We hire out delivery aircraft to caterers, who fly hot meals from van to customer. Hirers are hard on equipment, and a unit in repair earns nothing, so we want a six-rotor delivery drone with its own insulated food box.

1. Carry 4.5 kg of food.
2. Hover for 16 minutes fully loaded on no more than 1,900 W. Our chargers and test benches are laid out for that, and for 44.4 V nominal.
3. Hold 10 litres, with a flat floor for a 220 × 240 mm tray. A 2 kg meal packed at 75 °C must stay above 63 °C for 16 minutes in 0 °C air.
4. Fly from a pad 1.9 m square. Stowed by hand, with nothing taken off, fit a van bay 750 × 750 mm and 760 mm high.
5. Weigh no more than 13 kg empty, batteries included, so that one person can lift it.
6. Be ready to fly again on full charge within two minutes, without tools.
7. If one motor stops, come down level instead of falling.
8. Land on grass 120 mm high. Survive a landing with the whole loaded weight on one side, and some sideways drift.
9. In flight, nothing that it stands on may hang lower than the food box.
10. Offer our other payloads two round rails, 12 mm in diameter and 155 mm apart between centres.
11. Work in rain and dew, from 0 to 40 °C.
12. Let the pilot tell nose from tail by eye. Let our depot change rotors, arms and legs with hand tools.
13. We need 300 a year. This is a premium product; hours in service matter more than price.

The maker should be a light-equipment builder with machining, sheet, tube, welding, moulding, printing and electronics assembly, and with outside suppliers for castings, forgings, composites, springs, rubber, motors and coatings.

## Design

**What the numbers ask for**

The mass budget is 11.0 kg empty. The parts as drawn come to about 11.7 kg, so I size for 16.2 kg at take-off, or 159 N. The load cases are:
- one rotor at full thrust, 50 N
- 159 N on one skid
- 45 N on the box floor.

**Staying up on 1,900 W**

1. **Six rotors of 533 mm.** Their discs total 1.34 m², and the ideal hover power is 159^1.5 / √(2 × 1.225 × 1.34) = 1.1 kW. That allows 42 % losses within 1,900 W. Four rotors lose because the three left after a failure cannot hold the aircraft level. Eight, set as close together, would span the pad's whole 1.9 m. With two more arms of about 0.5 kg each, they would still need about 1.05 kW.

2. **Direct-drive motors.** Loaded hover takes about 0.7 N m at 3,700 rpm, against 0.9 N m rated. Full thrust takes about 1.3 N m, against 1.5 N m peak. A gearbox would add wear for nothing. Each motor leans 3° sideways, so its thrust adds 26.5 N × sin 3° × 0.57 m = 0.8 N m of turning moment to the 0.7 N m of reaction.

3. **Folding blades on pillars.** A blade pulls about 0.9 kN at full speed. It turns on an 8 mm pillar of the 7075 hub, and a second plate holds the pillar's top.

4. **Six battery packs between the arms.** Each holds 22.2 V × 4.5 Ah, so three series pairs give 44.4 V and 599 Wh. Each pack slides out radially by a hand latch. A single large pack would compete with the box or the electronics for the centre.

**Folding 1.66 m into a van bay**

5. **Arms fold downward.** Full thrust makes 50 N × 0.404 m = 20 N m at the hinge. It presses a lug on the arm's root against the upper plate's edge, 41 mm above the pivot, with 490 N. The red lock only keeps the arm from dropping, which takes about 35 N. An arm that folded upward would put the 490 N on the lock.

6. **Carbon arm tubes, 28 × 1 mm.** Bending at the root sleeve's mouth is 50 N × 362 mm / 553 mm³ = 33 MPa. The sleeve and motor pod are glass-filled nylon. A key clocks the tube, so the motor's lean is set without a jig.

7. **Two 1.5 mm 6061 plates, 48 mm apart.** Aluminium takes clinch nuts, which give screws a thread where no spanner reaches. The masts fold too: upright they reach 781 mm, over the bay's 760 mm.

**Standing over a box, then getting out of its way**

8. **Retracting legs, locked by geometry.** Fixed legs would hang below the box. With 159 N on one skid, 170 mm outside the pivot, the leg turns with 27 N m. A servo of 3.2 N m peak cannot hold that directly. Crank and links therefore stand 4° past dead centre, and two dowels stop the cranks. The two links share 27 N m / 35.6 mm = 760 N, which presses on their 6 mm pins with 380 / (6 × 3.8) = 17 MPa.

9. **Lifting torque.** A leg of about 0.44 kg, centred 0.27 m out, needs 1.2 N m when level. The crank sees at most two thirds of that, 0.8 N m, against the servo's rated 2.4 N m. A spring helps.

10. **Two struts a leg.** The arm beside each leg folds down between them. The 20 × 1 mm carbon struts see about 35 MPa in the one-sided landing, and their 28 mm stem about 43 MPa.

11. **Rails carry the drag.** Each payload rail runs through bushes in the leg mount on its side, so sideways load reaches the rails' posts as well as the mounts' screws.

**Hot food between the legs**

12. **A notched box.** A plain box narrow enough to clear the legs at its top would be about 185 mm wide inside, too narrow for the tray. I notch the side panels and slant only the upper part of the tub. The flat of the floor stays at least 237 mm wide and 268 mm deep, and the volume is about 11 litres.

13. **A 12 mm bead-foam tub in a welded cage.** The cage of 20 × 20 × 1 mm tube takes the knocks. Heat loss is about 0.8 W/K, an estimate. At 75 K that is 60 W, or 58 kJ in 16 minutes, which cools 2 kg of food by about 8 K.

**Wiring that folds and sheds water**

14. Each arm's harness runs in a bow with 146 mm free; the folded arm needs 132 mm. Leads from the top deck sag in a drip loop between the plates. A chute under the rear vent roofs their grommet. The boards are to be varnished.

**Making it at 300 a year**

- Injection moulding: shaped plastic parts that repeat in an aircraft (pods, root sleeves, locks, bays, blades, mast feet), at 600 or more a year, the top and lower covers and the sensor case. Draft and parting lines shape them.
- Laser cutting: plates, hinge cheeks, cranks, box panels. They stay flat; bearing holes are reamed afterwards.
- Turning: motor base and bell, with mating seats cut in one chucking.
- Milling: hubs, links, strut sockets, rail posts.
- Nylon powder printing: deck tray, gear case and door catch, one each, with no tool to pay for.
- Sawing and welding: the cage.
- Foam moulding: tub and door liner.
- Bought: carbon tube, stators and magnet rings, 688 bearings, servos, cells, flight electronics, hinges and fasteners.

**Assembly**

1. Build arms with motors, packs, masts, box and rails aside.
2. Stand the hinge cheeks in the lower plate and screw on the upper plate with its locks.
3. Hang the arms from below and slide in the battery bays.
4. Fit deck electronics, top cover and masts, then the power board and lower cover.
5. Screw on the rails with both leg mounts; fit linkages, legs and springs.
6. Hang the box, then fit propellers and packs.

For service, a propeller comes off with two screws. An arm comes off with its pivot screw, once its harness is off the power board and the battery bay that stands in the screw's way is out; on the two side arms a radio antenna is unscrewed first. A leg is drawn out of its socket once its spring is unhooked, its clip and pin are out and one clamp screw is loose.

**Check against the brief**

1. Payload 4.5 kg: met. Full thrust is about 300 N for 159 N of weight. If one floor bar took all 45 N at its middle, it would see 45 N × 280 mm / 4 / 270 mm³ = 12 MPa, against a yield of about 65 MPa beside a weld.
2. 16 minutes at 1,900 W and 44.4 V: to be tested. It uses 507 of 599 Wh, so 15 % remains in new packs. Aged packs will fall short first. They must be retired before they sink to 85 % of their capacity, where 16 minutes would empty them. The flight controller orders the landing when 63 Wh are left, which is two minutes at 1,900 W. New packs reach that after 16.9 minutes. Packs below 95 % of their capacity reach it before 16 minutes are up, and spend the rest on landing. Before release, flights with worn packs must confirm the 63 Wh. These sums also leave out cold: at 0 °C the cells give less charge, so flights there must settle how warm the packs have to be at take-off.
3. Volume and tray: met, 11 litres. Heat: 67 °C by calculation, to be tested.
4. Pad: met, 1.66 × 1.51 m. Bay: met, about 650 mm across and 690 mm high.
5. Mass: met, about 11.7 kg as drawn, though over the budget of 11.0 kg. First units must be weighed.
6. Two-minute turnaround: no tools needed; the time is to be tested.
7. Motor failure: to be tested. With the opposite rotor idled, four give 200 N and can hold the aircraft level, but not its heading. Each then needs about 1.0 N m, over its rated 0.9 N m, so it must land at once.
8. Grass: met, 168 mm under the range sensor. One-sided landing: to be tested. The stresses above are low, but they are for the resting weight, without impact. Drift: missed. When a skid slides outward, friction can pull its crank off the stop to dead centre, where only the servo's gears keep the next load from folding the leg. Before release each leg mount needs a latch that holds the crank on its stop until the leg is to lift, and drifting landings must prove it. Still to be worked out are the load on the latch when a skid catches, what frees it before the servo turns the crank, and its place between the mount's cheeks. The model doesn't have this latch.
9. Legs above the box's floor in flight: met, skids about 500 mm up against 216 mm.
10. Rails: met, 12 mm tubes with 155 mm between centres.
11. Rain and temperature: to be tested. The vented motors rely on drainage, not seals.
12. Nose and tail: met, the two front pods are red. Depot repair: met for rotors, arms and legs. Box panels are riveted, and must be drilled off.
13. Output: the processes above are chosen for 300 a year. Hours in service: not shown. The brief gives no figure, so I must ask for one, then work out and test the wear of hinges, locks, pack latches and motor bearings against it. Cost: not costed.

design.py (build123d, millimetres) builds the pieces and their assembly, and ends with product, the parts list, where each made piece names the folder of its shop programs. Its other words: bodies: what moves as one, the first standing still; joins: how the copies of a body hold; joints: a tree, each at 0 in the pose drawn; stops: copies that meet at the end of a range; loops: pins that close a linkage; followers: pushed along until they touch; springs: their two ends; cables: drawn only; order: each copy with the way it comes from, and how far; show: about six seconds of the product at work; limbs: a latch, tab or flap that bends as part of its piece; carries: the load of its use; yearly: how many are made in a year; spec: the ratings, loads, sizes and flows of such a product; drives: what moves each axis; tools: tool points with their payload; balances: it walks, flies, swims or balances; tolerances: datums, sizes and fits that matter, by piece. Part 1 of 5:

FILE: design.py
"""Six-rotor delivery drone with an insulated food box. The nose points to -y."""

from functools import cache
from math import acos, asin, atan, atan2, cos, degrees, hypot, pi, radians, sin, tan

from build123d import *


DRAFT = 0.7  # on moulded walls
CLEAR = {2.2: 2.5, 2.5: 2.9, 2.9: 3.2, 3: 3.4, 4: 4.5}  # clearance hole for each screw
PILOT = {2.2: 1.8, 2.9: 2.3}  # core hole for each thread-forming screw
CLINCH_HOLE = 4.2  # for an M3 self-clinching nut
SLIP, LEAD = 0.1, 0.5  # play of a clamp on its tube until it is tightened; the chamfer of bores and tube ends

PLATE_T = 1.5
BELLY_Z = 570  # underside of the lower plate
PLATE_GAP = 48
FLOOR_Z = BELLY_Z + PLATE_T
MID_Z = FLOOR_Z + PLATE_GAP / 2
DECK_Z = FLOOR_Z + PLATE_GAP + PLATE_T
LOBE_R, LOBE_HALF = 168, 29
FLAT_R, FLAT_HALF = 151, 42
HARNESS_R, HARNESS_HOLE = 114, 25  # with a grommet against the metal edge
DECK_HOLE_Y, LEAD_HOLE = 67, 20  # leads from the deck to the power board
# Windows that lighten the plates under the covers; each stands on both sides of x = 0
DECK_WINDOWS = [[(0, -58), (22, -58), (22, 48), (0, 48)], [(0, -108), (38, -108), (42, -74), (0, -74)], [(62, -45), (88, -30), (88, 34), (58, 68), (41, 68), (41, 18), (62, 18)]]
BELLY_WINDOWS = [[(0, -56), (24, -56), (24, -24), (0, -24)]]  # the radio closes it; elsewhere the plate roofs the power board

# Arm hinge and lock
HINGE_R, HINGE_Z = 176, 579
HINGE_PIN = 5
ARM_DROP = 22  # the pivot lies this far under the tube's axis
ARM_RISE, ARM_FOLD = 8, 88
CHEEK_T, CHEEK_Y, CHEEK_BACK, CHEEK_EAR = 5, 20, 134, 6.5
CHEEK_SCREW_R, CHEEK_TAB_R, CHEEK_TAB = (140, 161), 155.5, 4
ROOT_HALF, ROOT_END, ROOT_WALL, KEEL_HALF = 17.2, 42, 2.6, 15.5
ROOT_BOLT_X, ROOT_BOLT_Z = 28, -14.8  # a cotter: it lies in a notch of the tube's wall, outside the bore
ROOT_KEY = (4, 3)  # width and length of the key that clocks the tube by a notch in its end
ARM_BRAKE = (5.2, 13, 2.5)  # rubber washers, squeezed by a fifth, that let an unlocked arm sink slowly
ROOT_GROMMET = (10, 6, 13, 1.5)  # hole, bore, flange and groove; it grips the harness
LUG_T, LUG_TOOTH, LUG_HIGH, HOOK_T = 5.5, 12, 8, 5
LOCK_R, LOCK_TAIL, LOCK_NOSE, LOCK_HIGH = 152, 14, 27, 19
LOCK_UNDER, LOCK_DECK = 9.5, 2.5
LOCK_PEG, LOCK_PEG_R, LOCK_TURN = 4, 8, 90  # the peg runs in a slot of the upper plate
DETENT_R, DETENT_HOLE, DETENT_GAP = 11.5, 2, 0.2  # a ball plunger clicks into the upper plate at the locked end
PLUNGER_D, PLUNGER_L, PLUNGER_BALL, PLUNGER_STROKE = 4, 9, 2.5, 0.8

# Arm, pod and motor; heights count from the tube's axis
TUBE_D, TUBE_WALL = 28, 1
TUBE_FROM, TUBE_TO = 2, 352
MOTOR_X, MOTOR_CANT = 404, 3
POD_D, POD_TOP, POD_BOTTOM, POD_WALL, POD_DECK = 70, 10, -8, 2, 2
POD_DRAIN = 0.3  # the rim stops short of the cover, so the screws clamp the board and water runs out
NECK_D, NECK_FROM, NECK_WAIST, NECK_WAY = 33, -78, 22, 11
NECK_HALF, NECK_WALL, NECK_BLEND = (15, 11.5), 2.8, 7  # the neck is a box as deep as the pod: its half width at the clamp and at the cup
POD_RIB, POD_RIB_Z, POD_RING = 2, (-3.5, 0.5), 15  # ribs carry the neck's walls on under the deck, to a ring and between the motor's screws
POD_RIB_AT, POD_RIB_END = 5.4, 16
MOTOR_SLEEVE = (3.2, 5, 9, 0.8)  # steel sleeves take the pull of the motor's screws: bore, outside, flange and its thickness
POD_PEG = (6.3, 1.5)  # two pegs locate the motor's base
PINCH_X, PINCH_R, PINCH_LUG, PINCH_GAP = -69, 21, 4, 2
POD_SCREW_R, BASE_VENT_R, BASE_VENT = 28.5, 26, 10.5
POD_KEY_X, POD_KEY_L = -60, 6  # the screw that sets the motor's cant ends flush with the tube's bore
LEAD_BUSH, LEAD_ANGLE = (6.2, 4.5), 300  # the motor's leads pass the closed deck in a raised bush
BOARD_T = 1.6
ESC_D, ESC_SUPPLY_X, ESC_PHASES = 64, -26.8, [(x, 19) for x in (-12.5, 0, 12.5)]
SINK_T, SINK_BOSS, SINK_FIN, SINK_PITCH = 1.8, 48, 2, 7
PAD_D, PAD_HOLE, PAD_T, PAD_ROOM, LAMP_D = 53, 14, 1, 0.8, 10
MOTOR_D, MOTOR_TOP, MOTOR_BOLTS = 68, 41, 32
BASE_D, BASE_HUB_TOP, BASE_STEP, TOWER_D, BASE_HOLE = 66, 14.5, 24, 22, 6.5
STATOR_D, STATOR_Z, STATOR_H, STATOR_TEETH, MAGNETS = 60, 21, 10, 24, 28
RING_D, RING_Z, RING_H = 66, 19, 14
BELL_SKIRT, BELL_ROOF, BELL_VENT, BELL_VENT_R = 13.5, 37, 12.5, 23.5
SHAFT_D, SHAFT_HEAD, SHAFT_PRESS, SHAFT_FIT, SHIM_T = 8, 11, 0.04, -0.01, 0.5  # ground to g5, so that the bearings slide on
BEARING_D, BEARING_W, BEARING_SEAT = 16, 5, 15.99  # 688, in an M7 seat
WAVE_T = 0.5  # every wave washer's fitted height
TOWER_TOP = BELL_ROOF - WAVE_T  # a wave washer under the bell preloads the bearings
CLIP_T, CLIP_GROOVE, CLIP_PLAY = 0.7, 6, 0.05
CLIP_Z = POD_TOP - SHIM_T - CLIP_T
LINK_ANTENNA_X, LINK_ANTENNA = 166, (18, 8, 80)
COLLAR_W = 12

# Folding propeller 21 x 7 inch
PROP_D, PROP_PITCH = 533, 178
BLADE_PIVOT, BLADE_ROOT_T, BLADE_EYE, BLADE_NECK, BLADE_NECK_L = 18, 4.4, 24, 20, 20
BLADE_CHORDS = (BLADE_NECK, 32, 43, 48, 48, 46, 43, 39, 35, 31, 26, 21, 11)
BLADE_THICK = (BLADE_ROOT_T, 4.2, 3.8, 3.4, 3, 2.7, 2.4, 2.1, 1.9, 1.7, 1.5, 1.3, 1.2)
BLADE_CAMBER, BLADE_EDGE = 0.05, 0.8  # a rotor gives 52 N for 1.3 N m at 5200 rpm, and hovers loaded at 3700
AEROFOIL = ((0.02, 0.3), (0.08, 0.66), (0.2, 0.94), (0.35, 1), (0.55, 0.84), (0.78, 0.48), (1, 0))  # share of the chord from the nose, and of the thickness
HUB_T, HUB_POST, HUB_SCREW_Y, HUB_PLATE_T, HUB_GAP = 3, 8, 13, 2, 6
BLADE_PIN, BLADE_SPIGOT = 8, 6  # a blade pulls 0.9 kN at full speed, so it turns on a pillar of the hub that the plate holds at its top
WASHER_D, WASHER_T, BLADE_SHIM = 14, 1, 0.1
BLADE_Z = MOTOR_TOP + HUB_T + WASHER_T + BLADE_ROOT_T / 2
ROTOR_PHASES = (75, 20, 110, 120, 165, 155)

# Battery bays and packs; x runs outward from the centre
BAY_BACK, BAY_MOUTH, BAY_HALF, BAY_SKIN = 80, 183, 40.5, 22.8
TUNNEL = (77, 42.4)
TUNNEL_DRAFT = 0.55
BAY_EAR_X, BAY_EAR_HALF, BAY_EAR_WAY, BAY_WAY_H, BAY_ROOF_X = 168, 52, 50.3, 28, 132
BAY_PAD = ((158, 170), (28, 40), 1.4)  # a plain pad between the upper ribs, on the connector's side
BAY_BOSS_Y, BAY_LOW_BOSS, BAY_TOP_BOSS = 43.5, 112, 140
PACK_PLAY, PACK_WALL, PACK_BACK, PACK_FLOOR = 0.25, 1.3, 82, 83.6
PACK_FLANGE, PACK_HEAD, PACK_FRONT, PACK_FACE = 185, (100, 44), 206, (93, 40)
PACK_BOARD, PACK_BOARD_X, PACK_BOARD_SCREW = (84, 33), 196, 37
PACK_BUTTON_Y, PACK_BUTTON_D, PACK_LAMPS = 22, 13, (-22, -15, -8, -1)
PACK_CELL_PADS, PACK_OUT_PADS, PACK_TAPS_Y, PACK_WIRE_HOLE = (-31, 10.5), (34, 10.5), -24, 2.9
PACK_SIGNAL_Y, LAMP_WINDOW = 28, (32, 17, 0.5)
CELLS = (100, 71, 34.4)  # the shell and the pads leave them 8 % to swell
CELL_PAD, CELL_PAD_X = (75, 64, 3), 130  # foam above and below the cells, squeezed by a third
EDGE_PAD, EDGE_PAD_X = (30, 28, 1.6), 160  # and at their sides and their free end
CELL_STOP, CELL_STOP_WAY = (78, 39, 1.5), (-20, 28)  # a plate on the shell's rim parts the cells from the board; where the notch for their leads ends, and its height
CELL_STOP_RIBS, CELL_STOP_LAP, CELL_STOP_ROUND = (-24, -8, 8, 24), 2.5, 1.5  # ribs of the face hold the plate
SOCKET_Y, SOCKET = 44, (14, 5.6, 24)
PLUG_SEAT, PLUG_TAIL, PLUG_WINDOW, PLUG_FLOAT = 169.6, 160, 20, 0.3
LATCH_W, LATCH_T, LATCH_BARB, LATCH_TIP, LATCH_ROOT, LATCH_STOP = 14, (2.3, 1.8), 1.1, 163, 203, 1.2

# Top cover: one half of its rim, and three points on each facet
COVER_RIM = [(30, -152), (53, -99), (56, -78), (76, -47), (107, -31), (108, 26), (50, 95)]
COVER_H, COVER_WALL, COVER_LEAN = 42, 1.6, 12
COVER_FACETS = [((0, -87, 42), (56, -42, 42), (25, -150, 12)), ((56, -42, 42), (104, -30, 13), (58, -80, 25)),
                ((56, -42, 42), (56, 32, 42), (105, 0, 13)), ((56, 32, 42), (105, 25, 13), (49, 92, 13)),
                ((0, 57, 42), (30, 57, 42), (0, 92, 13))]
COVER_SCREWS = [(97, 0), (-97, 0), (44, 83), (-44, 83)]
COVER_WELL_Z, COVER_WELL_RIM = 2.5, 19
COVER_ARROW = [(0, -98), (4, -88.5), (0, -90.5), (-4, -88.5)]  # sunk in the front ridge
FAN_Y, FAN, FAN_Z, FAN_HOLES = -30, (30, 7), 26.5, 24
TRAY, TRAY_Y, TRAY_T, TRAY_SCREWS = (72, 122), -7, 1.8, [(29, 44), (-29, 44), (29, -18), (-29, -18)]
CHUTE_HALF, CHUTE_T, CHUTE_LIP = 24, 1.2, 3  # the tray's chute catches rain under the rear vent, and sheds it through a notch in the cover's rim
CHUTE = [(60, 25), (82, 9.5), (92, 1.5)]  # its floor, in y and z
CHUTE_MOUTH = (26, 5)
CONTROLLER, CONTROLLER_Y = (42, 64, 20), 14
IMU, IMU_AT = (27, 34, 20), (16, -46)
MODULE, MODULE_AT = (13, 40, 16), (50, -8)
RADIO, RADIO_Y = (64, 48, 21), -40
STATUS_LAMP, STATUS_Y = (32, 16, 10), 140

# Power board and its cover
POWER_D, POWER_T, POWER_GAP, POWER_SCREW_R, POWER_TERMINAL_R, POWER_SIGNAL_R = 124, 2, 6, 42, 54, 25
POWER_PACK_R, POWER_PACK_HALF, POWER_REPORT_AT, SERVICE_SOCKET, GEAR_SOCKET = 53, 7.5, (55, 19), (9, 39), (11, -39)
POWER_HOLE, POWER_DECK_X = 16, 16  # the deck's leads come through the middle to sockets on the open face
BELLY_R, BELLY_H, BELLY_WALL, BELLY_HOOK, BELLY_TAB = 80, 28, 1.6, 12, 8
BELLY_WAY_X, BELLY_WAY = 17, (5, 13)  # notches in its rim for the leads of lamp, sensor and gear board
OUTLETS = [(-26, 28), (0, -38)]  # XT30 sockets, 18 V

# Masts
MASTS = [(0, -127, 0), (59, 107, 0), (-59, 107, 180)]  # place, and the way that each folds
MAST_PIVOT, MAST_TOP, MAST_D, MAST_FOLD = 34, 160, 6, 90
FOOT, FOOT_POST, FOOT_SCREW_X = (30, 14.8, 2.5), 12, 11
TONGUE_T, KNUCKLE_D, KNUCKLE_L, KNUCKLE_BORE, BARREL_D = 5, 10, 44, 18, 10.4
FOOT_SLOT = TONGUE_T + 0.3
FINGER_ROOT, FINGER_TOP, FINGER_BITE, FINGER_BEND = 40, 66, 1, 3.1  # two fingers of the foot click round the upright mast
MAST_LEAD, MAST_SLEEVE_Z = 2.8, (58, 78)  # a shrunk sleeve holds the antenna's lead to the rod
GNSS_D, GNSS_H, CARRIER_T, CARRIER_BOSS = 64, 10, 2.4, 14

# Legs; x and z count from the leg's pivot
LEG_X, LEG_Z, LEG_SPLAY, LEG_LIFT = 97, 536, 18, 70
SERVO_AT, CRANK_L, LINK_S = (55, 6), 24, 42
CRANK_HUB, CRANK_TIP = 7.5, 5.5
PAST_CENTRE, CRANK_STOP_S, CRANK_STOP_D, CRANK_STOP_L = 4, 22, 4, 8  # a dowel in each cheek stops the crank beside it
CRANK_STOP_SEAT = CRANK_STOP_D - 0.02  # a P7 seat grips the m6 dowel
CRANK_T, CRANK_TAIL, CRANK_TAIL_ANGLE, CRANK_SHAFT, CRANK_FLAT = 5, 16.5, 104, 8, 3
BRIDGE_D, BRIDGE_END, BRIDGE_EYE, BRIDGE_PRESS = 10, 8, 14, 0.04
LINK_T, LINK_W, LINK_PIN, LINK_ROOM = 3.8, 11, 6, 4
SERVO_SHAFT, CRANK_BUSH = 10, (12, 18, 1)  # a bush in the mount bears the crank's load: its seat, flange and the flange's thickness
SOCKET_HALF, SOCKET_D, SOCKET_FROM, SOCKET_TO, SOCKET_EAR, SOCKET_FORK = 17.4, 32, 28, 66, 8, 4
SOCKET_PINCH_S, SOCKET_FLOOR, SOCKET_SLIT = 58, 2, 2.5
CRANK_Y = SOCKET_HALF + LINK_ROOM
MOUNT_HALF, MOUNT_T, MOUNT_BEND, LEG_PIN = 30, 2.5, 2.5, 6
MOUNT_TOP = BELLY_Z - LEG_Z
MOUNT_FROM, MOUNT_TO = -11, 69
MOUNT_HEEL_X, MOUNT_WINDOW = -5, 32  # two screws hold the mount at the pivot's end; the harness passes a round window
SPRING_EYE, SPRING_Y = (76, 22), MOUNT_HALF - MOUNT_T / 2
SERVO, SERVO_SCREWS = (40, 44, 24), [(33, -9.5), (61, -9.5), (33, 21.5), (61, 21.5)]
GEAR_CASE, GEAR_AT, GEAR_SCREWS, GEAR_GAP = (58, 34, 15.5), (38, 12), [(17, 21), (59, 21)], 4.4
GEAR_BOARD, GEAR_PLUGS = (53, 29), (-20, -10.5, 0, 12)  # supply, command and the two servos
SKID_D, SKID_L = 20, 480
STRUT_D, STRUT_Y, BRACE_S, BRACE_PINCH = 20, 68, 310, 16  # two struts a leg, and a brace between them
YOKES_S, YOKE_T, YOKE_RINGS, YOKE_ARM = (90, 160), 5, (36, 26), (16, 9)  # two yokes carry the struts on a stem in the socket
YOKE_SLIT, YOKE_LUG, YOKE_PINCH, YOKE_KEY, YOKE_PROUD = 3, 6, 1.5, 4, 1.5
TEE_L, TEE_H, TEE_WALL, TEE_GAP, TEE_STOP = 44, 40, 2.5, 0.3, 11
TEE_PIP, TEE_PIP_Z = 4, 28  # pips in the strut's holes keep the skid on
TEE_SCREWS = [(s * 16.5, 22) for s in (1, -1)]
SKID_CAP, SKID_CAP_GROOVE = (28, 24), (8, 2, 0.5)  # the groove's place from the mouth, its width and depth
LEG_L = (LEG_Z - SKID_CAP[0] / 2) / cos(radians(LEG_SPLAY))

# Payload rails: 12 mm tubes, 155 apart, the airframe's standard payload face
RAIL_D, RAIL_X, RAIL_Z, RAIL_L = 12, 77.5, 512, 284
POST_Y, POST_T, POST_SCREW_X, POST_FLANGE, POST_FOOT_T = 120, 8, 12, 4, 2
CROSSBAR_Y, RAIL_PINCH = 100, 12
RAIL_CAP = (16, 11)
RAIL_EYE, RAIL_BUSH = 22, (14, 20, 1, 8)  # each rail runs through both cheeks of a leg mount, and takes the drag on the skid to its posts

# Food box
BOX_W, BOX_D, BOX_Z, BOX_H = 320, 300, 216, 250
BAR, BAR_WALL = 20, 1
BOX_TOP = BOX_Z + BOX_H
FLOOR_BARS = (-50, 80)
HANGER_T, HANGER_W, HANGER_KNEE, HANGER_PIN = 5, 10, (104, 526), 5
PANEL_T, PANEL_LAP, FLOOR_T = 0.8, 16, 1  # the box's sides, rear and floor
WELL_HALF, WELL_Z, WELL_CLEAR = 92, 296, 22  # each leg passes through a notch in the box's side, and the tub slants beside it
TUB_WALL, TUB_FLANGE, TUB_DRAFT, TUB_PLAY, TUB_ROUND = 12, 8, 1, 0.5, 16  # bead foam, 0.8 W/K with the door
SEAL, SEAL_GAP, SEAL_INSET = 6, 4, 3.5  # a soft strip on the door's liner, squeezed by a third against the tub's flange
DOOR_T, DOOR_GAP, DOOR_HINGES = 1.2, 1.5, (-100, 0, 100)
DOOR_NOTCH = (36, 16)  # for a finger, behind the catch
HINGE_L, HINGE_W, HINGE_LEAF, HINGE_KNUCKLE, HINGE_HOLE = 30, 22, 0.9, 3.7, (6.6, 10)
DOOR_AXIS_Z = BOX_Z + BAR + DOOR_GAP / 2
CATCH, CATCH_T, CATCH_PIN, CATCH_SHIM = (100, 21), 3.5, 5, 1  # its pivot
DOOR_STOP, DOOR_STOP_X = (20, 10, 5), 40
RIVET_D = 2.4
PANEL_RIVETS = [(y * (BOX_D - BAR) / 2, z) for y in (-1, 1) for z in (BOX_Z + 40, BOX_TOP - 35)]
REAR_RIVET_X = (-120, 0, 120)
SENSOR_CASE, SENSOR_Y, SENSOR_SCREW_X, SENSOR_D = (126, 50, 36), 125, 42, 16
SENSOR_DRAIN, SENSOR_DRAINS = 4, [(s * x, y) for s in (1, -1) for x, y in ((47, -18), (30, 18))]  # holes in the case's floor
SENSOR_GROMMET, SENSOR_GROMMET_Z = (6, 3, 9, 1.5), 10
SENSOR_LEAD, SENSOR_LEAD_X, CLIP = 3, -80, (14, 10, 1.2)  # its braided lead runs up the rear panel in adhesive clips

UP, DOWN = (0, 0, 1), (0, 0, -1)
ON_FLOOR = (Align.CENTER, Align.CENTER, Align.MIN)
CUT = Mode.SUBTRACT


def polar(r, angle, across=0):
    """The point r along the ray at this angle, and so far across it."""
    c, s = cos(radians(angle)), sin(radians(angle))
    return r * c - across * s, r * s + across * c


def peg(at, way, d, length, taper=0, mode=Mode.ADD):
    """Adds a round peg to the open part, or cuts a hole; with taper it narrows along its way."""
    plane = Plane(at, z_dir=way)
    tip = d / 2 - length * tan(radians(taper))
    add(Solid.make_cone(d / 2, tip, length, plane) if taper else Solid.make_cylinder(d / 2, length, plane), mode=mode)


def bore(at, way, d, length):
    """Cuts a clamp's seat for a tube of this diameter through the open part, chamfered at both mouths."""
    peg(at, way, d + SLIP, length, mode=CUT)
    for mouth, inward in ((Vector(at), Vector(way)), (Vector(at) + Vector(way) * length, -Vector(way))):
        peg(mouth, inward, d + SLIP + 2 * LEAD, LEAD, 45, CUT)


def block(x, y, z, mode=Mode.ADD):
    """Adds a block between these limits to the open part, or cuts it."""
    add(Solid.make_box(*(abs(b - a) for a, b in (x, y, z)), Plane((min(x), min(y), min(z)))), mode=mode)


def outline(points, radius=0):
    with BuildSketch(mode=Mode.PRIVATE) as shape:
        clockwise = sum((b[0] - a[0]) * (b[1] + a[1]) for a, b in zip(points, [*points[1:], points[0]])) > 0
        Polygon(*(points[::-1] if clockwise else points), align=None)
        if radius:
            fillet(shape.vertices(), radius)
    return shape.sketch


def oblong(a, b, radius=0):
    return outline([(a[0], b[0]), (a[1], b[0]), (a[1], b[1]), (a[0], b[1])], radius)


def lever(*eyes):
    """The outline that is drawn tight round these circles (x, y, r), given anticlockwise."""
    spans = []
    for (x, y, r), (u, v, q) in zip(eyes, [*eyes[1:], eyes[0]]):
        side = degrees(atan2(v - y, u - x)) - degrees(acos((r - q) / hypot(u - x, v - y)))
        spans.append((Vector(x, y) + Vector(polar(r, side)), Vector(u, v) + Vector(polar(q, side))))
    with BuildSketch(mode=Mode.PRIVATE) as shape:
        with BuildLine():
            for (a, b), (c, _) in zip(spans, [*spans[1:], spans[0]]):
                Line(a, b)
                TangentArc(b, c, tangent=b - a)
        make_face()
    return shape.sketch


def turned(points, axis=Axis.Z, mode=Mode.ADD):
    """Revolves a profile of (radius, place along the axis), about Z or X."""
    profile = Plane.XZ * outline(points if axis == Axis.Z else [(x, r) for r, x in points])
    revolve(profile, axis, mode=mode)


def drafted(sketch, plane, up, down=0, taper=DRAFT, mode=Mode.ADD):
    """Extrudes a sketch from a parting plane, narrowing to each side."""
    for amount in (up, -down):
        if amount:
            extrude(plane * sketch, amount=abs(amount), dir=plane.z_dir * (amount / abs(amount)), taper=taper, mode=mode)


def square_to(across):
    """The plane of x and z that lies at this y; its normal is -y."""
    return Plane.XZ.offset(-across)


# ---------------------------------------------------------------- centre frame

ARM_ANGLES = range(0, 360, 60)
BAY_ANGLES = range(30, 360, 60)
SIDES = (1, -1)
CORNERS = [(1, 1), (-1, 1), (-1, -1), (1, -1)]
CHEEK_SCREWS = [polar(r, a, s * CHEEK_Y) for a in ARM_ANGLES for s in SIDES for r in CHEEK_SCREW_R]
BAY_LOW_SCREWS = [polar(BAY_LOW_BOSS, a, s * BAY_BOSS_Y) for a in BAY_ANGLES for s in SIDES]
BAY_TOP_SCREWS = [polar(BAY_TOP_BOSS, a, s * BAY_BOSS_Y) for a in BAY_ANGLES for s in SIDES]
POST_SCREWS = [(x * RAIL_X + s * POST_SCREW_X, y * POST_Y) for x, y in CORNERS for s in SIDES]
POWER_SCREWS = [polar(POWER_SCREW_R, a) for a in (30, 150, 210, 330)]
FOOT_SCREWS = [(x + s * FOOT_SCREW_X, y) for x, y, _ in MASTS for s in SIDES]
HEEL_SCREWS = [(x * (LEG_X + MOUNT_HEEL_X), y * CHEEK_Y) for x, y in CORNERS]
DECK_NUTS, BELLY_NUTS = FOOT_SCREWS + COVER_SCREWS + TRAY_SCREWS, POST_SCREWS + POWER_SCREWS + HEEL_SCREWS
LOCK_PIVOTS = [polar(LOCK_R, a) for a in ARM_ANGLES]
DETENTS = [polar(LOCK_R + DETENT_R, a) for a in ARM_ANGLES]
HARNESS_WAYS = [polar(HARNESS_R, a) for a in ARM_ANGLES]
BELLY_FLAT = BELLY_R * cos(radians(30))
BELLY_TABS = (30, 150, 210, 330)


def plate_outline(windows):
    """With its windows, and the slots for the cheeks' tabs."""
    with BuildSketch(mode=Mode.PRIVATE) as shape:
        add(outline([p for a in ARM_ANGLES for p in (
            polar(LOBE_R, a, -LOBE_HALF), polar(LOBE_R, a, LOBE_HALF),
            polar(FLAT_R, a + 30, -FLAT_HALF), polar(FLAT_R, a + 30, FLAT_HALF))], 4))
        for points in windows:
            right = [(x, y) for x, y in points if x]
            left = [(-x, y) for x, y in reversed(right)]
            for corners in (right, left) if right == points else (right + left,):
                add(outline(corners, 4), mode=CUT)
        with PolarLocations(CHEEK_TAB_R, 6), Locations(*[(0, s * CHEEK_Y) for s in SIDES]):
            Rectangle(CHEEK_TAB + 0.2, CHEEK_T + 0.2, mode=CUT)
    return shape.sketch


def make_lower_plate():
    with BuildPart() as plate:
        with BuildSketch():
            add(plate_outline(BELLY_WINDOWS))
            for places, d in ((CHEEK_SCREWS, CLEAR[2.5]), (BAY_LOW_SCREWS, CLEAR[2.9]), (BELLY_NUTS, CLINCH_HOLE),
                              (HARNESS_WAYS, HARNESS_HOLE), ([(0, 0)], LEAD_HOLE)):
                with Locations(*places):
                    Circle(d / 2, mode=CUT)
            with Locations(*[(0, s * (BELLY_FLAT - 1.7)) for s in SIDES]):
                Rectangle(BELLY_HOOK + 1, 3.6, mode=CUT)  # for the lower cover's hooks
            for a in BELLY_TABS:
                with Locations(polar(BELLY_FLAT - BELLY_WALL / 2, a)):
                    Rectangle(BELLY_WALL + 0.3, BELLY_TAB + 0.4, rotation=a, mode=CUT)
        extrude(amount=PLATE_T)
    return plate.part


def make_upper_plate():
    with BuildPart() as plate:
        with BuildSketch():
            add(plate_outline(DECK_WINDOWS))
            for places, d in ((CHEEK_SCREWS, CLEAR[2.5]), (BAY_TOP_SCREWS, CLEAR[2.9]), (DECK_NUTS, CLINCH_HOLE), (LOCK_PIVOTS, 3.1),
                              (DETENTS, DETENT_HOLE), ([(0, DECK_HOLE_Y)], LEAD_HOLE)):
                with Locations(*places):
                    Circle(d / 2, mode=CUT)
            short = degrees(0.15 / LOCK_PEG_R)  # the slot is wider than the peg, and its ends stop it
            with PolarLocations(LOCK_R, 6):
                SlotArc(Edge.make_circle(LOCK_PEG_R, start_angle=180 + short, end_angle=180 + LOCK_TURN - short), LOCK_PEG + 0.4, mode=CUT)
        extrude(amount=PLATE_T)
    return plate.part


CHEEK_THREAD = 8


def cheek_outline():
    """In x and z, from the arm's pivot."""
    back, front, low, high = CHEEK_BACK - HINGE_R, LOBE_R - HINGE_R, FLOOR_Z - HINGE_Z, FLOOR_Z + PLATE_GAP - HINGE_Z
    with BuildSketch(mode=Mode.PRIVATE) as shape:
        with BuildLine():
            Polyline(polar(CHEEK_EAR, 45), (front, 17), (front, high), (back, high), (back, low), (front, low), (0, -CHEEK_EAR))
            ThreePointArc((0, -CHEEK_EAR), (CHEEK_EAR, 0), polar(CHEEK_EAR, 45))
        make_face()
        add(oblong((back + 5, front - 6), (low + 12, high - 12), 4), mode=CUT)
        x, half, tall = CHEEK_TAB_R - HINGE_R, CHEEK_TAB / 2, PLATE_T - 0.1
        for z, s in ((low, -1), (high, 1)):  # tabs that locate it in the plates
            add(outline([(x + u, z + s * v) for u, v in ((-half, 0), (-half, tall - 0.4), (0.4 - half, tall), (half - 0.4, tall), (half, tall - 0.4), (half, 0))]))
        with Locations((polar(RAIL_X + POST_SCREW_X, -60, POST_Y)[0] - HINGE_R, low)):
            RectangleRounded(8, 7, 1.5, mode=CUT)  # room for the nut of a rail post
    return shape.sketch


def make_hinge_cheek():
    with BuildPart() as cheek:
        extrude(Plane.XZ * cheek_outline(), amount=CHEEK_T / 2, both=True)
        peg((0, -CHEEK_T, 0), (0, 1, 0), HINGE_PIN, 2 * CHEEK_T, mode=CUT)
        for r in CHEEK_SCREW_R:
            for z, way in ((FLOOR_Z, UP), (FLOOR_Z + PLATE_GAP, DOWN)):
                peg((r - HINGE_R, 0, z - HINGE_Z), way, 2.5, CHEEK_THREAD, mode=CUT)
                peg((r - HINGE_R, 0, z - HINGE_Z), way, 2.05, CHEEK_THREAD + 2, mode=CUT)
    return cheek.part


LOCK_GRIP = LOBE_R + LUG_T - LOCK_R  # radius at which the hook holds the arm's lug
LOCK_SEAT = LOCK_UNDER + LOCK_DECK - WAVE_T  # floor of the screw's recess
LOCK_POCKETS = [(-11.5, -7.5), (8.8, 14.2), (15.6, 19.6), (21, 24.8)]
LOCK_RIBS = (-11, -8, 8, 11, 14, 17, 20, 23)


def make_arm_lock(tapped=True):
    top = Plane.XY.offset(LOCK_UNDER + LOCK_DECK)
    with BuildPart() as lock:
        with BuildSketch(Plane.XY.offset(LOCK_UNDER)):
            Polygon((-LOCK_TAIL, -4), (0, -7.5), (11, -7.5), (19, -10), (LOCK_NOSE, -10), (LOCK_NOSE, 10), (19, 10), (11, 7.5), (0, 7.5), (-LOCK_TAIL, 4), align=None)
        extrude(amount=LOCK_DECK)
        drafted(oblong((-LOCK_TAIL + 0.5, LOCK_NOSE - 0.5), (-3.7, 3.7), 1), top, LOCK_HIGH - top.origin.Z, taper=2)
        for x in LOCK_RIBS:
            drafted(oblong((x - 0.7, x + 0.7), (-4.3, 4.3)), top, LOCK_HIGH - top.origin.Z - 0.5, taper=2)
        peg(top.origin, UP, 13, LOCK_HIGH - top.origin.Z, 2)
        peg((DETENT_R, 0, LOCK_UNDER), DOWN, 7.6, LOCK_UNDER - 0.5, 1)
        peg((0, 0, LOCK_UNDER), DOWN, 10, LOCK_UNDER, 1)
        peg((-LOCK_PEG_R, 0, LOCK_UNDER), DOWN, LOCK_PEG + 0.3, LOCK_UNDER + PLATE_T, DRAFT)
        drafted(oblong((-LOCK_PEG_R, 0), (-0.8, 0.8)), Plane.XY.offset(LOCK_UNDER), 0, LOCK_UNDER - 1)
        with BuildSketch(mode=Mode.PRIVATE) as hook:
            add(oblong((LOCK_GRIP - 4, LOCK_NOSE), (-8, 8)))
            Circle(LOCK_GRIP + HOOK_T, mode=Mode.INTERSECT)
            Circle(LOCK_GRIP, mode=CUT)
            add(outline([polar(LOCK_GRIP - 0.2, -9), (LOCK_GRIP - 5, -9), (LOCK_GRIP - 0.3, -9)]), mode=CUT)  # the ramp draws the arm onto its stop
        drafted(hook.sketch, Plane.XY.offset(LOCK_UNDER), 0, LOCK_UNDER - 3)
        add(lock_hollows(), mode=CUT)
        peg((DETENT_R, 0, 0), UP, PLUNGER_D if tapped else 3.3, top.origin.Z, mode=CUT)
    return lock.part


def lock_hollows():
    with BuildPart() as hollows:
        peg((0, 0, LOCK_HIGH), DOWN, 9.7, LOCK_HIGH - LOCK_SEAT, 1)
        peg((0, 0, 0), UP, 4.35, LOCK_SEAT, 0.55)
        for span in LOCK_POCKETS:
            drafted(oblong(span, (-2.3, 2.3)), Plane.XY.offset(LOCK_HIGH), 0, LOCK_HIGH - LOCK_UNDER - LOCK_DECK, 2)
    return hollows.part


def bay_ways():
    """The tunnel for the pack, and the ears' ways for the connector and the latch."""
    mouth, through = Plane.YZ.offset(BAY_MOUTH), BAY_MOUTH - BAY_EAR_X + 0.5
    with BuildPart() as ways:
        drafted(oblong((-TUNNEL[0] / 2, TUNNEL[0] / 2), (-TUNNEL[1] / 2, TUNNEL[1] / 2), 2), mouth, 0, BAY_MOUTH - BAY_BACK + 1, TUNNEL_DRAFT)
        for s in SIDES:
            drafted(oblong((s * BAY_HALF, s * BAY_EAR_WAY), (-BAY_WAY_H / 2, BAY_WAY_H / 2)), mouth, 0, BAY_MOUTH - PLUG_SEAT if s > 0 else through, TUNNEL_DRAFT)
            for z in SIDES:
                drafted(oblong((s * BAY_HALF, s * (BAY_EAR_WAY - 0.2)), (z * (BAY_WAY_H / 2 + 1.6), z * TUNNEL[1] / 2)), mouth, 0, through, TUNNEL_DRAFT)
        block((BAY_EAR_X - 0.5, PLUG_SEAT), (BAY_HALF + 0.2, BAY_EAR_WAY - 0.2), (-PLUG_WINDOW / 2, PLUG_WINDOW / 2))
    return ways.part


def bay_grid():
    """The ribs outside the plate, round a plain field and over the ears."""
    rim, ear, rib = BAY_HALF - 0.8, BAY_EAR_HALF - 0.5, 1.2
    step = (BAY_MOUTH - FLAT_R - 2.2) / 5
    with BuildSketch(mode=Mode.PRIVATE) as grid:
        add(oblong((FLAT_R + 0.5, BAY_MOUTH - 0.5), (-rim, rim)))
        add(oblong((FLAT_R + 0.5 + 3 * step, BAY_MOUTH - 0.5), (-ear, ear)))
        for i in range(5):
            x = FLAT_R + 0.5 + rib + i * step
            cells = [(s * 13.2, s * (rim - rib)) for s in SIDES] + [(s * rim, s * (ear - rib)) for s in SIDES if i >= 3] + [(-12, 12)] * (i == 4)
            for y in cells:
                add(oblong((x, x + step - rib), y), mode=CUT)
        add(oblong((FLAT_R + 0.5 + rib, FLAT_R + 0.5 + 4 * step), (-12, 12)), mode=CUT)
    return grid.sketch


def make_battery_bay():
    """It slides in between the plates; behind BAY_ROOF_X it is an open trough."""
    half, narrow = PLATE_GAP / 2, BAY_HALF - 1
    with BuildPart() as bay:
        drafted(outline([(BAY_BACK, -narrow), (BAY_MOUTH, -BAY_HALF), (BAY_MOUTH, BAY_HALF), (BAY_BACK, narrow)]), Plane.XY, BAY_SKIN, BAY_SKIN)
        drafted(oblong((BAY_EAR_X, BAY_MOUTH), (-BAY_EAR_HALF, BAY_EAR_HALF)), Plane.XY, BAY_SKIN, BAY_SKIN)
        drafted(oblong((BAY_BACK - 5, BAY_ROOF_X), (-BAY_EAR_HALF, BAY_EAR_HALF)), Plane.XY.offset(half), 0, half - 4, 2, CUT)
        for s, start in zip(SIDES, (BAY_ROOF_X + 0.5, BAY_BACK + 1)):
            skin = Plane.XY.offset(s * BAY_SKIN)
            pad = outline([(start, s * BAY_SKIN), (start + 3, s * half), (FLAT_R - 1, s * half), (FLAT_R - 1, s * BAY_SKIN)])
            for y in SIDES:  # pads that bear on the plate
                extrude(square_to(y * (narrow - 1.5)) * pad, amount=0.8, both=True)
            extrude(skin * bay_grid(), amount=2.6, dir=(0, 0, s))
            drafted(oblong((BAY_BACK + 8, FLAT_R - 9), (-31, 31), 6), skin, 4 * (s < 0), 4 * (s > 0), 2, CUT)
            for x, way in ((BAY_TOP_BOSS, 1), (BAY_LOW_BOSS, -1)):
                peg((x, s * BAY_BOSS_Y, 0), (0, 0, way), 6.6, half, DRAFT)
                drafted(oblong((x - 1.5, x + 1.5), (s * (narrow - 1), s * BAY_BOSS_Y)), Plane.XY, (BAY_SKIN - 1) * (way > 0), (BAY_SKIN - 1) * (way < 0))
                peg((x, s * BAY_BOSS_Y, way * half), (0, 0, -way), PILOT[2.9], 10, mode=CUT)
                peg((x, s * BAY_BOSS_Y, 0), (0, 0, way), 3.2, half - 12, 1, CUT)
        span, across, high = BAY_PAD
        block(span, across, (BAY_SKIN, BAY_SKIN + high))
        block((span[0] + 1, span[1] - 0.5), (across[0], across[1] - 1.5), (BAY_SKIN + high, half + 2), CUT)
        x, y = polar(LEG_X + MOUNT_HEEL_X, 30, -CHEEK_Y)
        for s in SIDES:  # it slides over the nuts of the leg mounts
            block((BAY_BACK - 1, x + 6), (s * (y - 4), s * (y + 4)), (-half, 1 - BAY_SKIN), CUT)
        add(bay_ways(), mode=CUT)
    return bay.part


def centred(size, less=0, radius=0):
    return oblong((less - size[0] / 2, size[0] / 2 - less), (less - size[1] / 2, size[1] / 2 - less), radius)


def pack_room():
    with BuildPart() as room:
        drafted(centred(TUNNEL, PACK_PLAY + PACK_WALL, 2.2), Plane.YZ.offset(PACK_FLANGE), 0, PACK_FLANGE - PACK_FLOOR, TUNNEL_DRAFT)
    return room.part


LATCH_Y = -PACK_HEAD[0] / 2  # the latch's outer face
LATCH_BEND = degrees(atan(LATCH_STOP / (LATCH_ROOT - BAY_MOUTH)))


def latch_back(x):
    """The latch's inner face; it thins from its root to its tip."""
    return LATCH_Y + LATCH_T[0] + (LATCH_T[1] - LATCH_T[0]) * (LATCH_ROOT - x) / (LATCH_ROOT - LATCH_TIP)


def make_pack_shell():
    with BuildPart() as shell:
        drafted(centred(TUNNEL, PACK_PLAY, 2.8), Plane.YZ.offset(BAY_MOUTH), 0, BAY_MOUTH - PACK_BACK, TUNNEL_DRAFT)
        chamfer(shell.faces().sort_by(Axis.X)[0].edges(), 0.8)
        extrude(Plane.YZ.offset(BAY_MOUTH) * centred(PACK_HEAD, 0, 4), amount=PACK_FLANGE - BAY_MOUTH)
        with BuildSketch(Plane.YZ.offset(PACK_FLANGE)):  # tongues that locate the face
            with Locations(*[(y * (PACK_HEAD[0] / 2 - 2.5), z * 16) for y, z in CORNERS]):
                Rectangle(1.2, 4)
        extrude(amount=1.5)
        add(pack_room(), mode=CUT)
        block((BAY_MOUTH, PACK_FLANGE), (LATCH_Y, latch_back(PACK_FLANGE) + LATCH_STOP), (-LATCH_W / 2 - 0.5, LATCH_W / 2 + 0.5), CUT)  # its floor stops the latch
        block((BAY_MOUTH, PACK_FLANGE), (SOCKET_Y - SOCKET[1] / 2 - 0.1, SOCKET_Y + SOCKET[1] / 2 + 0.1), (-SOCKET[2] / 2 - 0.1, SOCKET[2] / 2 + 0.1), CUT)
    return shell.part


FACE_WALL, SOCKET_LIP = 1.6, (1.5, 2.5)


def pack_face_form(wall=0):
    with BuildPart() as form:
        loft([Plane.YZ.offset(PACK_FLANGE) * centred(PACK_HEAD, wall, 4 - wall), Plane.YZ.offset(PACK_FRONT - wall) * centred(PACK_FACE, wall, 6 - wall)])
    return form.part


def latch_gap(wall=0):
    """The recess behind the latch; with a wall, what it takes from the room inside."""
    half = LATCH_W / 2 + 2.5 + wall
    with BuildPart() as gap:
        drafted(oblong((LATCH_Y - 2, LATCH_Y + 4 + wall), (-half, half)), Plane.YZ.offset(PACK_FLANGE), (PACK_FRONT if wall else LATCH_ROOT) - PACK_FLANGE, taper=-DRAFT if wall else DRAFT)
    return gap.part


def make_pack_face():
    """It carries the latch, whose ribbed end is pressed beside the pack's head."""
    inside, catch, crest = PACK_FRONT - FACE_WALL, BAY_EAR_X - 0.2, 0.15 - BAY_EAR_WAY - LATCH_BARB
    with BuildPart() as ribs:
        add(latch_gap(FACE_WALL))
        for s in SIDES:  # they back the socket's flange
            drafted(oblong((PACK_BOARD[0] / 2 + 0.3, PACK_HEAD[0] / 2), (s * (SOCKET[2] / 2 + 0.8), s * (SOCKET[2] / 2 + 2.4))), Plane.YZ.offset(inside), 0, inside - PACK_FLANGE - SOCKET_LIP[0])
            behind, beside = [(y, CELL_STOP[2]) for y in CELL_STOP_RIBS], [(y * (CELL_STOP[0] / 2 + 0.8), 0) for y in SIDES]
            for y, short in behind + beside:  # they shut the cells' end plate in
                rib = oblong((y - 0.8, y + 0.8), (s * (CELL_STOP[1] / 2 - CELL_STOP_LAP), s * PACK_HEAD[1] / 2))
                drafted(rib, Plane.YZ.offset(inside), 0, inside - PACK_FLANGE - short)
        add(pack_face_form(FACE_WALL / 2), mode=Mode.INTERSECT)
    with BuildPart() as face:
        add(pack_face_form())
        add(pack_face_form(FACE_WALL), mode=CUT)
        add(ribs.part)
        add(latch_gap(), mode=CUT)
        extrude(outline([(PACK_FRONT, LATCH_Y + 4.5), (LATCH_ROOT, LATCH_Y + 4.5), (LATCH_ROOT, latch_back(LATCH_ROOT)), (LATCH_TIP, latch_back(LATCH_TIP)), (LATCH_TIP, LATCH_Y + 0.6),
                         (catch - 1, crest), (catch, crest), (catch, LATCH_Y), (PACK_FRONT - 1.5, LATCH_Y), (PACK_FRONT, LATCH_Y + 1.5)]), amount=LATCH_W / 2, both=True)
        for i in range(3):
            x = PACK_FLANGE + 2 + 3.5 * i
            block((x, x + 1.5), (LATCH_Y - 1.8, LATCH_Y), (1 - LATCH_W / 2, LATCH_W / 2 - 1))
        for s in SIDES:
            peg((inside, s * PACK_BOARD_SCREW, 0), (-1, 0, 0), 4.8, inside - PACK_BOARD_X - BOARD_T, 1)
            peg((PACK_BOARD_X + BOARD_T, s * PACK_BOARD_SCREW, 0), (1, 0, 0), PILOT[2.2], 6.5, mode=CUT)
        with BuildSketch(Plane.YZ.offset(PACK_FRONT)):
            with Locations((PACK_BUTTON_Y, 0)):
                Circle(PACK_BUTTON_D / 2 + 0.2)
            with Locations(*[(y, 0) for y in PACK_LAMPS]):
                SlotOverall(11, 2.6, rotation=90)
        extrude(amount=-FACE_WALL, mode=CUT)
    return face.part


def make_lamp_window():
    """Clear film that seals the lamps' slots from inside."""
    with BuildPart() as window:
        extrude(centred(LAMP_WINDOW, 0, 2), amount=LAMP_WINDOW[2])
    return window.part


BUTTON_H = PACK_FRONT - FACE_WALL - PACK_BOARD_X - BOARD_T


def make_pack_button():
    """A silicone key that stands on the board, over its switch."""
    r = PACK_BUTTON_D / 2
    with BuildPart() as key:
        turned([(r, 0), (r + 1.5, 0), (r + 1.4, BUTTON_H), (r, BUTTON_H), (r - 0.1, BUTTON_H + 1.8), (0, BUTTON_H + 2.2),
                (0, 3), (2, 3), (2.2, BUTTON_H - 1), (r - 0.2, BUTTON_H - 1)])
    return key.part


PACK_SCREWS = [(s * PACK_BOARD_SCREW, 0) for s in SIDES]
PACK_WIRES = [(x, s * y) for x, y in (PACK_CELL_PADS, PACK_OUT_PADS) for s in SIDES]


def make_pack_board():
    with BuildPart() as board:
        extrude(centred(PACK_BOARD, 0, 3), amount=BOARD_T)
        for places, d in ((PACK_SCREWS, CLEAR[2.2]), (PACK_WIRES, PACK_WIRE_HOLE)):
            with Locations(*places):
                Hole(d / 2)
    return board.part


CELL_SEAM = 0.2


def make_cells():
    with BuildPart() as cells:
        block((0, CELLS[0]), (1 - CELLS[1] / 2, CELLS[1] / 2 - 1), (1 - CELLS[2] / 2, CELLS[2] / 2 - 1))
        for i in range(6):
            z = (i / 6 - 0.5) * CELLS[2]
            block((0, CELLS[0] - 2), (-CELLS[1] / 2, CELLS[1] / 2), (z + CELL_SEAM, z + CELLS[2] / 6 - CELL_SEAM))
    return cells.part


def cell_stop_corners():
    (wide, high, _), (end, way) = CELL_STOP, CELL_STOP_WAY
    half = [(wide / 2, high / 2), (-wide / 2, high / 2), (-wide / 2, way / 2), (end, way / 2)]
    return half + [(x, -y) for x, y in reversed(half)]


def make_cell_stop():
    with BuildPart() as plate:
        extrude(outline(cell_stop_corners(), CELL_STOP_ROUND), amount=CELL_STOP[2])
    return plate.part


def tape(size):
    """A length of foam tape, before it is squeezed."""
    with BuildPart() as pad:
        extrude(centred(size), amount=size[2])
    return pad.part


CONTACT_X = BAY_MOUTH - 8
CONTACTS = ((5, 11), (-11, -6))  # the blades differ in width, so plus and minus can't be swapped
SIGNAL_PINS, LEAD_IN = [(z - 0.6, z + 0.6) for z in (-3.2, -0.5, 2.2)], 0.5


def make_pack_socket():
    """Its flange is shut in between the pack's shell and the ribs of its face."""
    with BuildPart() as socket:
        block((CONTACT_X, CONTACT_X + SOCKET[0]), (SOCKET_Y - SOCKET[1] / 2, SOCKET_Y + SOCKET[1] / 2), (-SOCKET[2] / 2, SOCKET[2] / 2))
        block((PACK_FLANGE, PACK_FLANGE + SOCKET_LIP[0]), (SOCKET_Y - SOCKET[1] / 2, SOCKET_Y + 2), (-SOCKET[2] / 2 - SOCKET_LIP[1], SOCKET[2] / 2 + SOCKET_LIP[1]))
        for low, high in (*CONTACTS, *SIGNAL_PINS):
            block((CONTACT_X, CONTACT_X + 6.5), (SOCKET_Y - 0.5, SOCKET_Y + 0.5), (low, high), CUT)
            drafted(oblong((SOCKET_Y - 0.5 - LEAD_IN, SOCKET_Y + 0.5 + LEAD_IN), (low - LEAD_IN, high + LEAD_IN)), Plane.YZ.offset(CONTACT_X), LEAD_IN, taper=45, mode=CUT)
    return socket.part


def make_bay_connector():
    """It goes in from the mouth onto a shoulder, where it floats; two lances hold it from behind."""
    sides = (BAY_HALF + 0.15 + PLUG_FLOAT, BAY_EAR_WAY - 0.15 - PLUG_FLOAT)
    core, barb, catch = PLUG_WINDOW / 2 - 2.6, PLUG_WINDOW / 2 + 0.6, BAY_EAR_X - 0.2
    with BuildPart() as plug:
        block((PLUG_SEAT, CONTACT_X), sides, (0.15 + PLUG_FLOAT - BAY_WAY_H / 2, BAY_WAY_H / 2 - 0.15 - PLUG_FLOAT))
        block((PLUG_TAIL, PLUG_SEAT), (sides[0] + 0.2, sides[1] - 0.2), (-core, core))
        for s in SIDES:
            lance = [(PLUG_TAIL, core), (PLUG_TAIL, core + 1.6), (catch, barb), (catch, barb - 0.8), (PLUG_TAIL + 1.2, core + 1), (PLUG_TAIL + 1.2, core)]
            extrude(square_to(sum(sides) / 2) * outline([(x, s * z) for x, z in lance]), amount=3, both=True)
        for low, high in (*CONTACTS, *SIGNAL_PINS):
            drafted(oblong((SOCKET_Y - 0.45, SOCKET_Y + 0.45), (low + 0.2, high - 0.2)), Plane.YZ.offset(CONTACT_X + 5), 1, taper=15)
            block((CONTACT_X, CONTACT_X + 5), (SOCKET_Y - 0.45, SOCKET_Y + 0.45), (low + 0.2, high - 0.2))
    return plug.part


def cover_form(wall=0):
    """The top cover as one solid; with a wall, the room inside it."""
    rim = outline(COVER_RIM + [(-x, y) for x, y in reversed(COVER_RIM)])
    inward = wall / cos(radians(COVER_LEAN))
    levels = [Plane.XY.offset(z) * offset(rim, -inward - z * tan(radians(COVER_LEAN)), kind=Kind.INTERSECTION, mode=Mode.PRIVATE) if inward + z else rim
              for z in (0, COVER_H - wall)]
    with BuildPart() as form:
        loft(levels, ruled=True)
        for facet in COVER_FACETS:
            for s in SIDES:
                a, b, c = (Vector(s * x, y, z) for x, y, z in facet)
                normal = (b - a).cross(c - a).normalized()
                normal *= 1 if normal.Z > 0 else -1
                split(bisect_by=Plane(a - normal * (wall + 0.2), z_dir=normal), keep=Keep.BOTTOM)
    return form.part


COVER_NOTCHES = [(34, 95), (-34, 95)]

def cover_notches():
    """Ways for the antenna leads under the rim, and for the water from the chute."""
    with BuildPart() as notches:
        for x, y in COVER_NOTCHES:
            drafted(oblong((x - 3, x + 3), (y - 4, y)), Plane.XY, 5.5, taper=3)
        drafted(oblong((-CHUTE_MOUTH[0] / 2, CHUTE_MOUTH[0] / 2), (COVER_RIM[-1][1] - 4, COVER_RIM[-1][1])), Plane.XY, CHUTE_MOUTH[1], taper=3)
    return notches.part


def cover_wells():
    with BuildPart() as wells:
        for x, y in COVER_SCREWS:
            peg((x, y, 26), DOWN, 7.2, 26 - COVER_WELL_Z, 1.5)
            peg((x, y, 0), UP, CLEAR[3], COVER_WELL_Z)
    return wells.part


FAN_SCREWS = [(s * FAN_HOLES / 2, FAN_Y + s * FAN_HOLES / 2) for s in SIDES]


def make_top_cover():
    roof = Plane.XY.offset(COVER_H - 1)
    with BuildPart() as inside:
        for x, y in COVER_SCREWS:
            peg((x, y, 26), DOWN, 10.2, 26, 1.5)
        for y in (-55, -5, 30):
            drafted(oblong((-70, 70), (y - 0.6, y + 0.6)), roof, 0, 6)
        for x in (-28, 28):
            drafted(oblong((x - 0.6, x + 0.6), (-80, 62)), roof, 0, 6)
        for x, y in FAN_SCREWS:
            peg((x, y, COVER_H - 1), DOWN, 6, COVER_H - 1 - FAN_Z - FAN[1], 1)
        add(cover_form(COVER_WALL / 2), mode=Mode.INTERSECT)
    with BuildPart() as cover:
        add(cover_form())
        add(cover_form(COVER_WALL), mode=CUT)
        add(inside.part)
        for x, y in COVER_SCREWS:  # a rim stands round each well
            peg((x, y, COVER_WELL_RIM - 7), UP, 9.4, 7, 1.5)
        with BuildPart(mode=CUT):
            extrude(outline(COVER_ARROW), amount=COVER_H)
            add(Pos(0, 0, -0.4) * cover_form(), mode=CUT)
        add(cover_wells(), mode=CUT)
        add(cover_notches(), mode=CUT)
        for x, y in FAN_SCREWS:
            peg((x, y, FAN_Z + FAN[1]), UP, PILOT[2.9], 6.8, mode=CUT)
        above = Plane.XY.offset(COVER_H)
        for i in range(-3, 4):  # rear vent
            drafted(oblong((6 * i - 2, 6 * i + 2), (66, 86), 1.8), above, 0, 30, 1, CUT)
        for s in SIDES:  # front vents
            a, b = (Vector(s * x, y, COVER_H) for x, y in COVER_RIM[2:4])
            wall = Plane((a + b) / 2, x_dir=b - a, z_dir=UP)
            for i in (-1.5, -0.5, 0.5, 1.5):
                drafted(oblong((6 * i - 2.2, 6 * i + 2.2), (-s * 2, s * 8)), wall, 0, COVER_H - 5, 1, CUT)
        x, y, _ = MASTS[0]  # the front mast stands in a recess of the nose
        drafted(oblong((x - 20, x + 20), (y - 12, y + 11), 4), above, 0, COVER_H, 1, CUT)
        for i in range(-5, 6):  # grille in the nose
            drafted(oblong((4 * i - 1.6, 4 * i + 1.6), (-155, -144)), above, 0, COVER_H - 4, DRAFT, CUT)
    return cover.part


def make_deck_tray():
    """Its chute roofs the grommet and the leads that go down through it."""
    floor = [(y - TRAY_Y, z) for y, z in CHUTE]
    (top_y, top_z), (knee_y, _), (end_y, _) = floor
    plan = [(CHUTE_HALF, top_y), (CHUTE_HALF, knee_y + 5), (CHUTE_MOUTH[0] / 2 - 1, end_y)]
    with BuildPart() as chute:
        for inset, low, mode in ((0, -CHUTE_T - 0.3, Mode.ADD), (CHUTE_T, 0, CUT)):
            with BuildPart(mode=mode):
                side = [(y, z + low) for y, z in floor] + [(y, z + CHUTE_LIP) for y, z in reversed(floor)]
                extrude(Plane.YZ * outline(side), amount=CHUTE_HALF, both=True)
                half = [(x - inset, y + inset * (y == top_y)) for x, y in plan]
                extrude(outline(half + [(-x, y) for x, y in reversed(half)]), amount=COVER_H, mode=Mode.INTERSECT)
    with BuildPart() as tray:
        drafted(centred(TRAY, 0, 10), Plane.XY, 6, taper=3)
        drafted(centred(TRAY, 2, 8), Plane.XY.offset(6), 0, 6 - TRAY_T, 3, CUT)
        add(chute.part)
        rim = TRAY[1] / 2
        for s in SIDES:  # arms that carry the chute
            arm = outline([(rim - 1.6, 0), (rim + 2.5, 0), (top_y + 5, top_z - 4), (top_y, top_z)])
            extrude(Plane.YZ.offset(s * CHUTE_HALF) * arm, amount=CHUTE_T + 0.8, dir=(-s, 0, 0))
        for x, y in TRAY_SCREWS:
            peg((x, y - TRAY_Y, 0), UP, CLEAR[3], TRAY_T, mode=CUT)
    return tray.part


def belly_form(wall=0):
    """The lower cover, rim down; with a wall, the room inside it."""
    def level(flat, z):
        return Plane.XY.offset(z) * outline([polar(flat / cos(radians(30)), a) for a in ARM_ANGLES], 8 - wall)
    with BuildPart() as form:
        loft([level(BELLY_FLAT - wall, 0), level(BELLY_FLAT - 1.5 - wall, BELLY_H - 6 - 0.4 * wall), level(BELLY_FLAT - 7.5 - 0.4 * wall, BELLY_H - wall)], ruled=True)
        loft([level(29 - 0.4 * wall, BELLY_H - wall), level(27 - 0.4 * wall, BELLY_H + 2 - wall)], ruled=True)
    return form.part


def belly_notches():
    """Ways for the harnesses at the corners and for the thin leads, and slits beside the hooks."""
    with BuildPart() as notches:
        for a in ARM_ANGLES:
            drafted(outline([polar(r, a, t) for r, t in ((64, -13), (84, -13), (84, 13), (64, 13))]), Plane.XY, 17, taper=3)
        for x, y in CORNERS:
            drafted(oblong((x * BELLY_HOOK / 2, x * (BELLY_HOOK / 2 + 2.4)), (y * (BELLY_FLAT - 5), y * (BELLY_FLAT + 2))), Plane.XY, 15, taper=1)
            way = (x * (BELLY_WAY_X - BELLY_WAY[0] / 2), x * (BELLY_WAY_X + BELLY_WAY[0] / 2))
            if y > 0 or x < 0:
                drafted(oblong(way, (y * (BELLY_FLAT - 5), y * (BELLY_FLAT + 2))), Plane.XY, BELLY_WAY[1], taper=1)
    return notches.part


HOOK_Z = -PLATE_T - 0.1


def make_lower_cover():
    with BuildPart() as cover:
        add(belly_form())
        with BuildSketch(Plane.XY.offset(BELLY_H)):  # raised fingers toward the corners
            with PolarLocations(57, 6):
                SlotOverall(22, 7)
        extrude(amount=0.6)
        add(belly_form(BELLY_WALL), mode=CUT)
        add(belly_notches(), mode=CUT)
        for s in SIDES:
            hook = [(-BELLY_WALL, 0), (0, 0), (0, HOOK_Z), (0.8, HOOK_Z), (0.8, HOOK_Z - 0.4), (-0.5, HOOK_Z - 2.8), (0.1 - BELLY_WALL, HOOK_Z - 2.8)]
            extrude(Plane.YZ * outline([(s * (BELLY_FLAT + y), z) for y, z in hook]), amount=BELLY_HOOK / 2, both=True)
        tab = outline([(BELLY_FLAT + y, z) for y, z in ((-BELLY_WALL, 0), (0, 0), (0, -PLATE_T), (-0.4, -PLATE_T - 1), (0.4 - BELLY_WALL, -PLATE_T - 1), (-BELLY_WALL, -PLATE_T))])
        for a in BELLY_TABS:  # stiff tabs in the plate take knocks from the side
            extrude(Rot(0, 0, a) * Plane.XZ.location * tab, amount=BELLY_TAB / 2, both=True)
        for x, y in OUTLETS:
            drafted(oblong((-x - 7, -x + 7), (y - 5, y + 5), 1), Plane.XY.offset(BELLY_H + 2), 0, 6, 3, CUT)
    return cover.part


POWER_TERMINALS = [polar(POWER_TERMINAL_R, a) for a in BAY_ANGLES]
POWER_WIRES = [polar(POWER_PACK_R, a, -POWER_PACK_HALF * s) for a in ARM_ANGLES for s in SIDES]  # minus and plus of each pack


def make_power_board():
    with BuildPart() as board:
        peg((0, 0, 0), UP, POWER_D, POWER_T)
        for places, d in ((POWER_SCREWS + POWER_TERMINALS + POWER_WIRES, 3.2), ([(0, 0)], POWER_HOLE)):
            with Locations(*places):
                Hole(d / 2)
    return board.part


def cased(size, radius=3):
    """A bought unit in a plain case, standing on z = 0."""
    with BuildPart() as unit:
        extrude(centred(size, 0, radius), amount=size[2])
        chamfer(unit.edges().group_by(Axis.Z)[-1], 1)
    return unit.part


def make_fan():
    with BuildPart() as fan:
        extrude(centred((FAN[0], FAN[0]), 0, 3), amount=FAN[1])
        peg((0, 0, 0), UP, FAN[0] - 2, FAN[1], mode=CUT)
        peg((0, 0, 0), UP, 15, FAN[1] - 1)
        with PolarLocations(10.5, 7):
            Box(8, 1, FAN[1] - 2, align=ON_FLOOR)
        for x, y in CORNERS:
            peg((x * FAN_HOLES / 2, y * FAN_HOLES / 2, 0), UP, CLEAR[2.9], FAN[1], mode=CUT)
    return fan.part


# ---------------------------------------------------------------- masts

KNUCKLE_NECK = KNUCKLE_L - KNUCKLE_BORE - 3
FOOT_HALF = FOOT[1] / 2 - MAST_PIVOT * tan(radians(DRAFT))  # at the pivot


def foot_hollow():
    with BuildPart() as hollow:
        drafted(centred((FOOT_POST, FOOT[1]), 2.3), Plane.XY, MAST_PIVOT - KNUCKLE_D / 2 - 2.5)
    return hollow.part
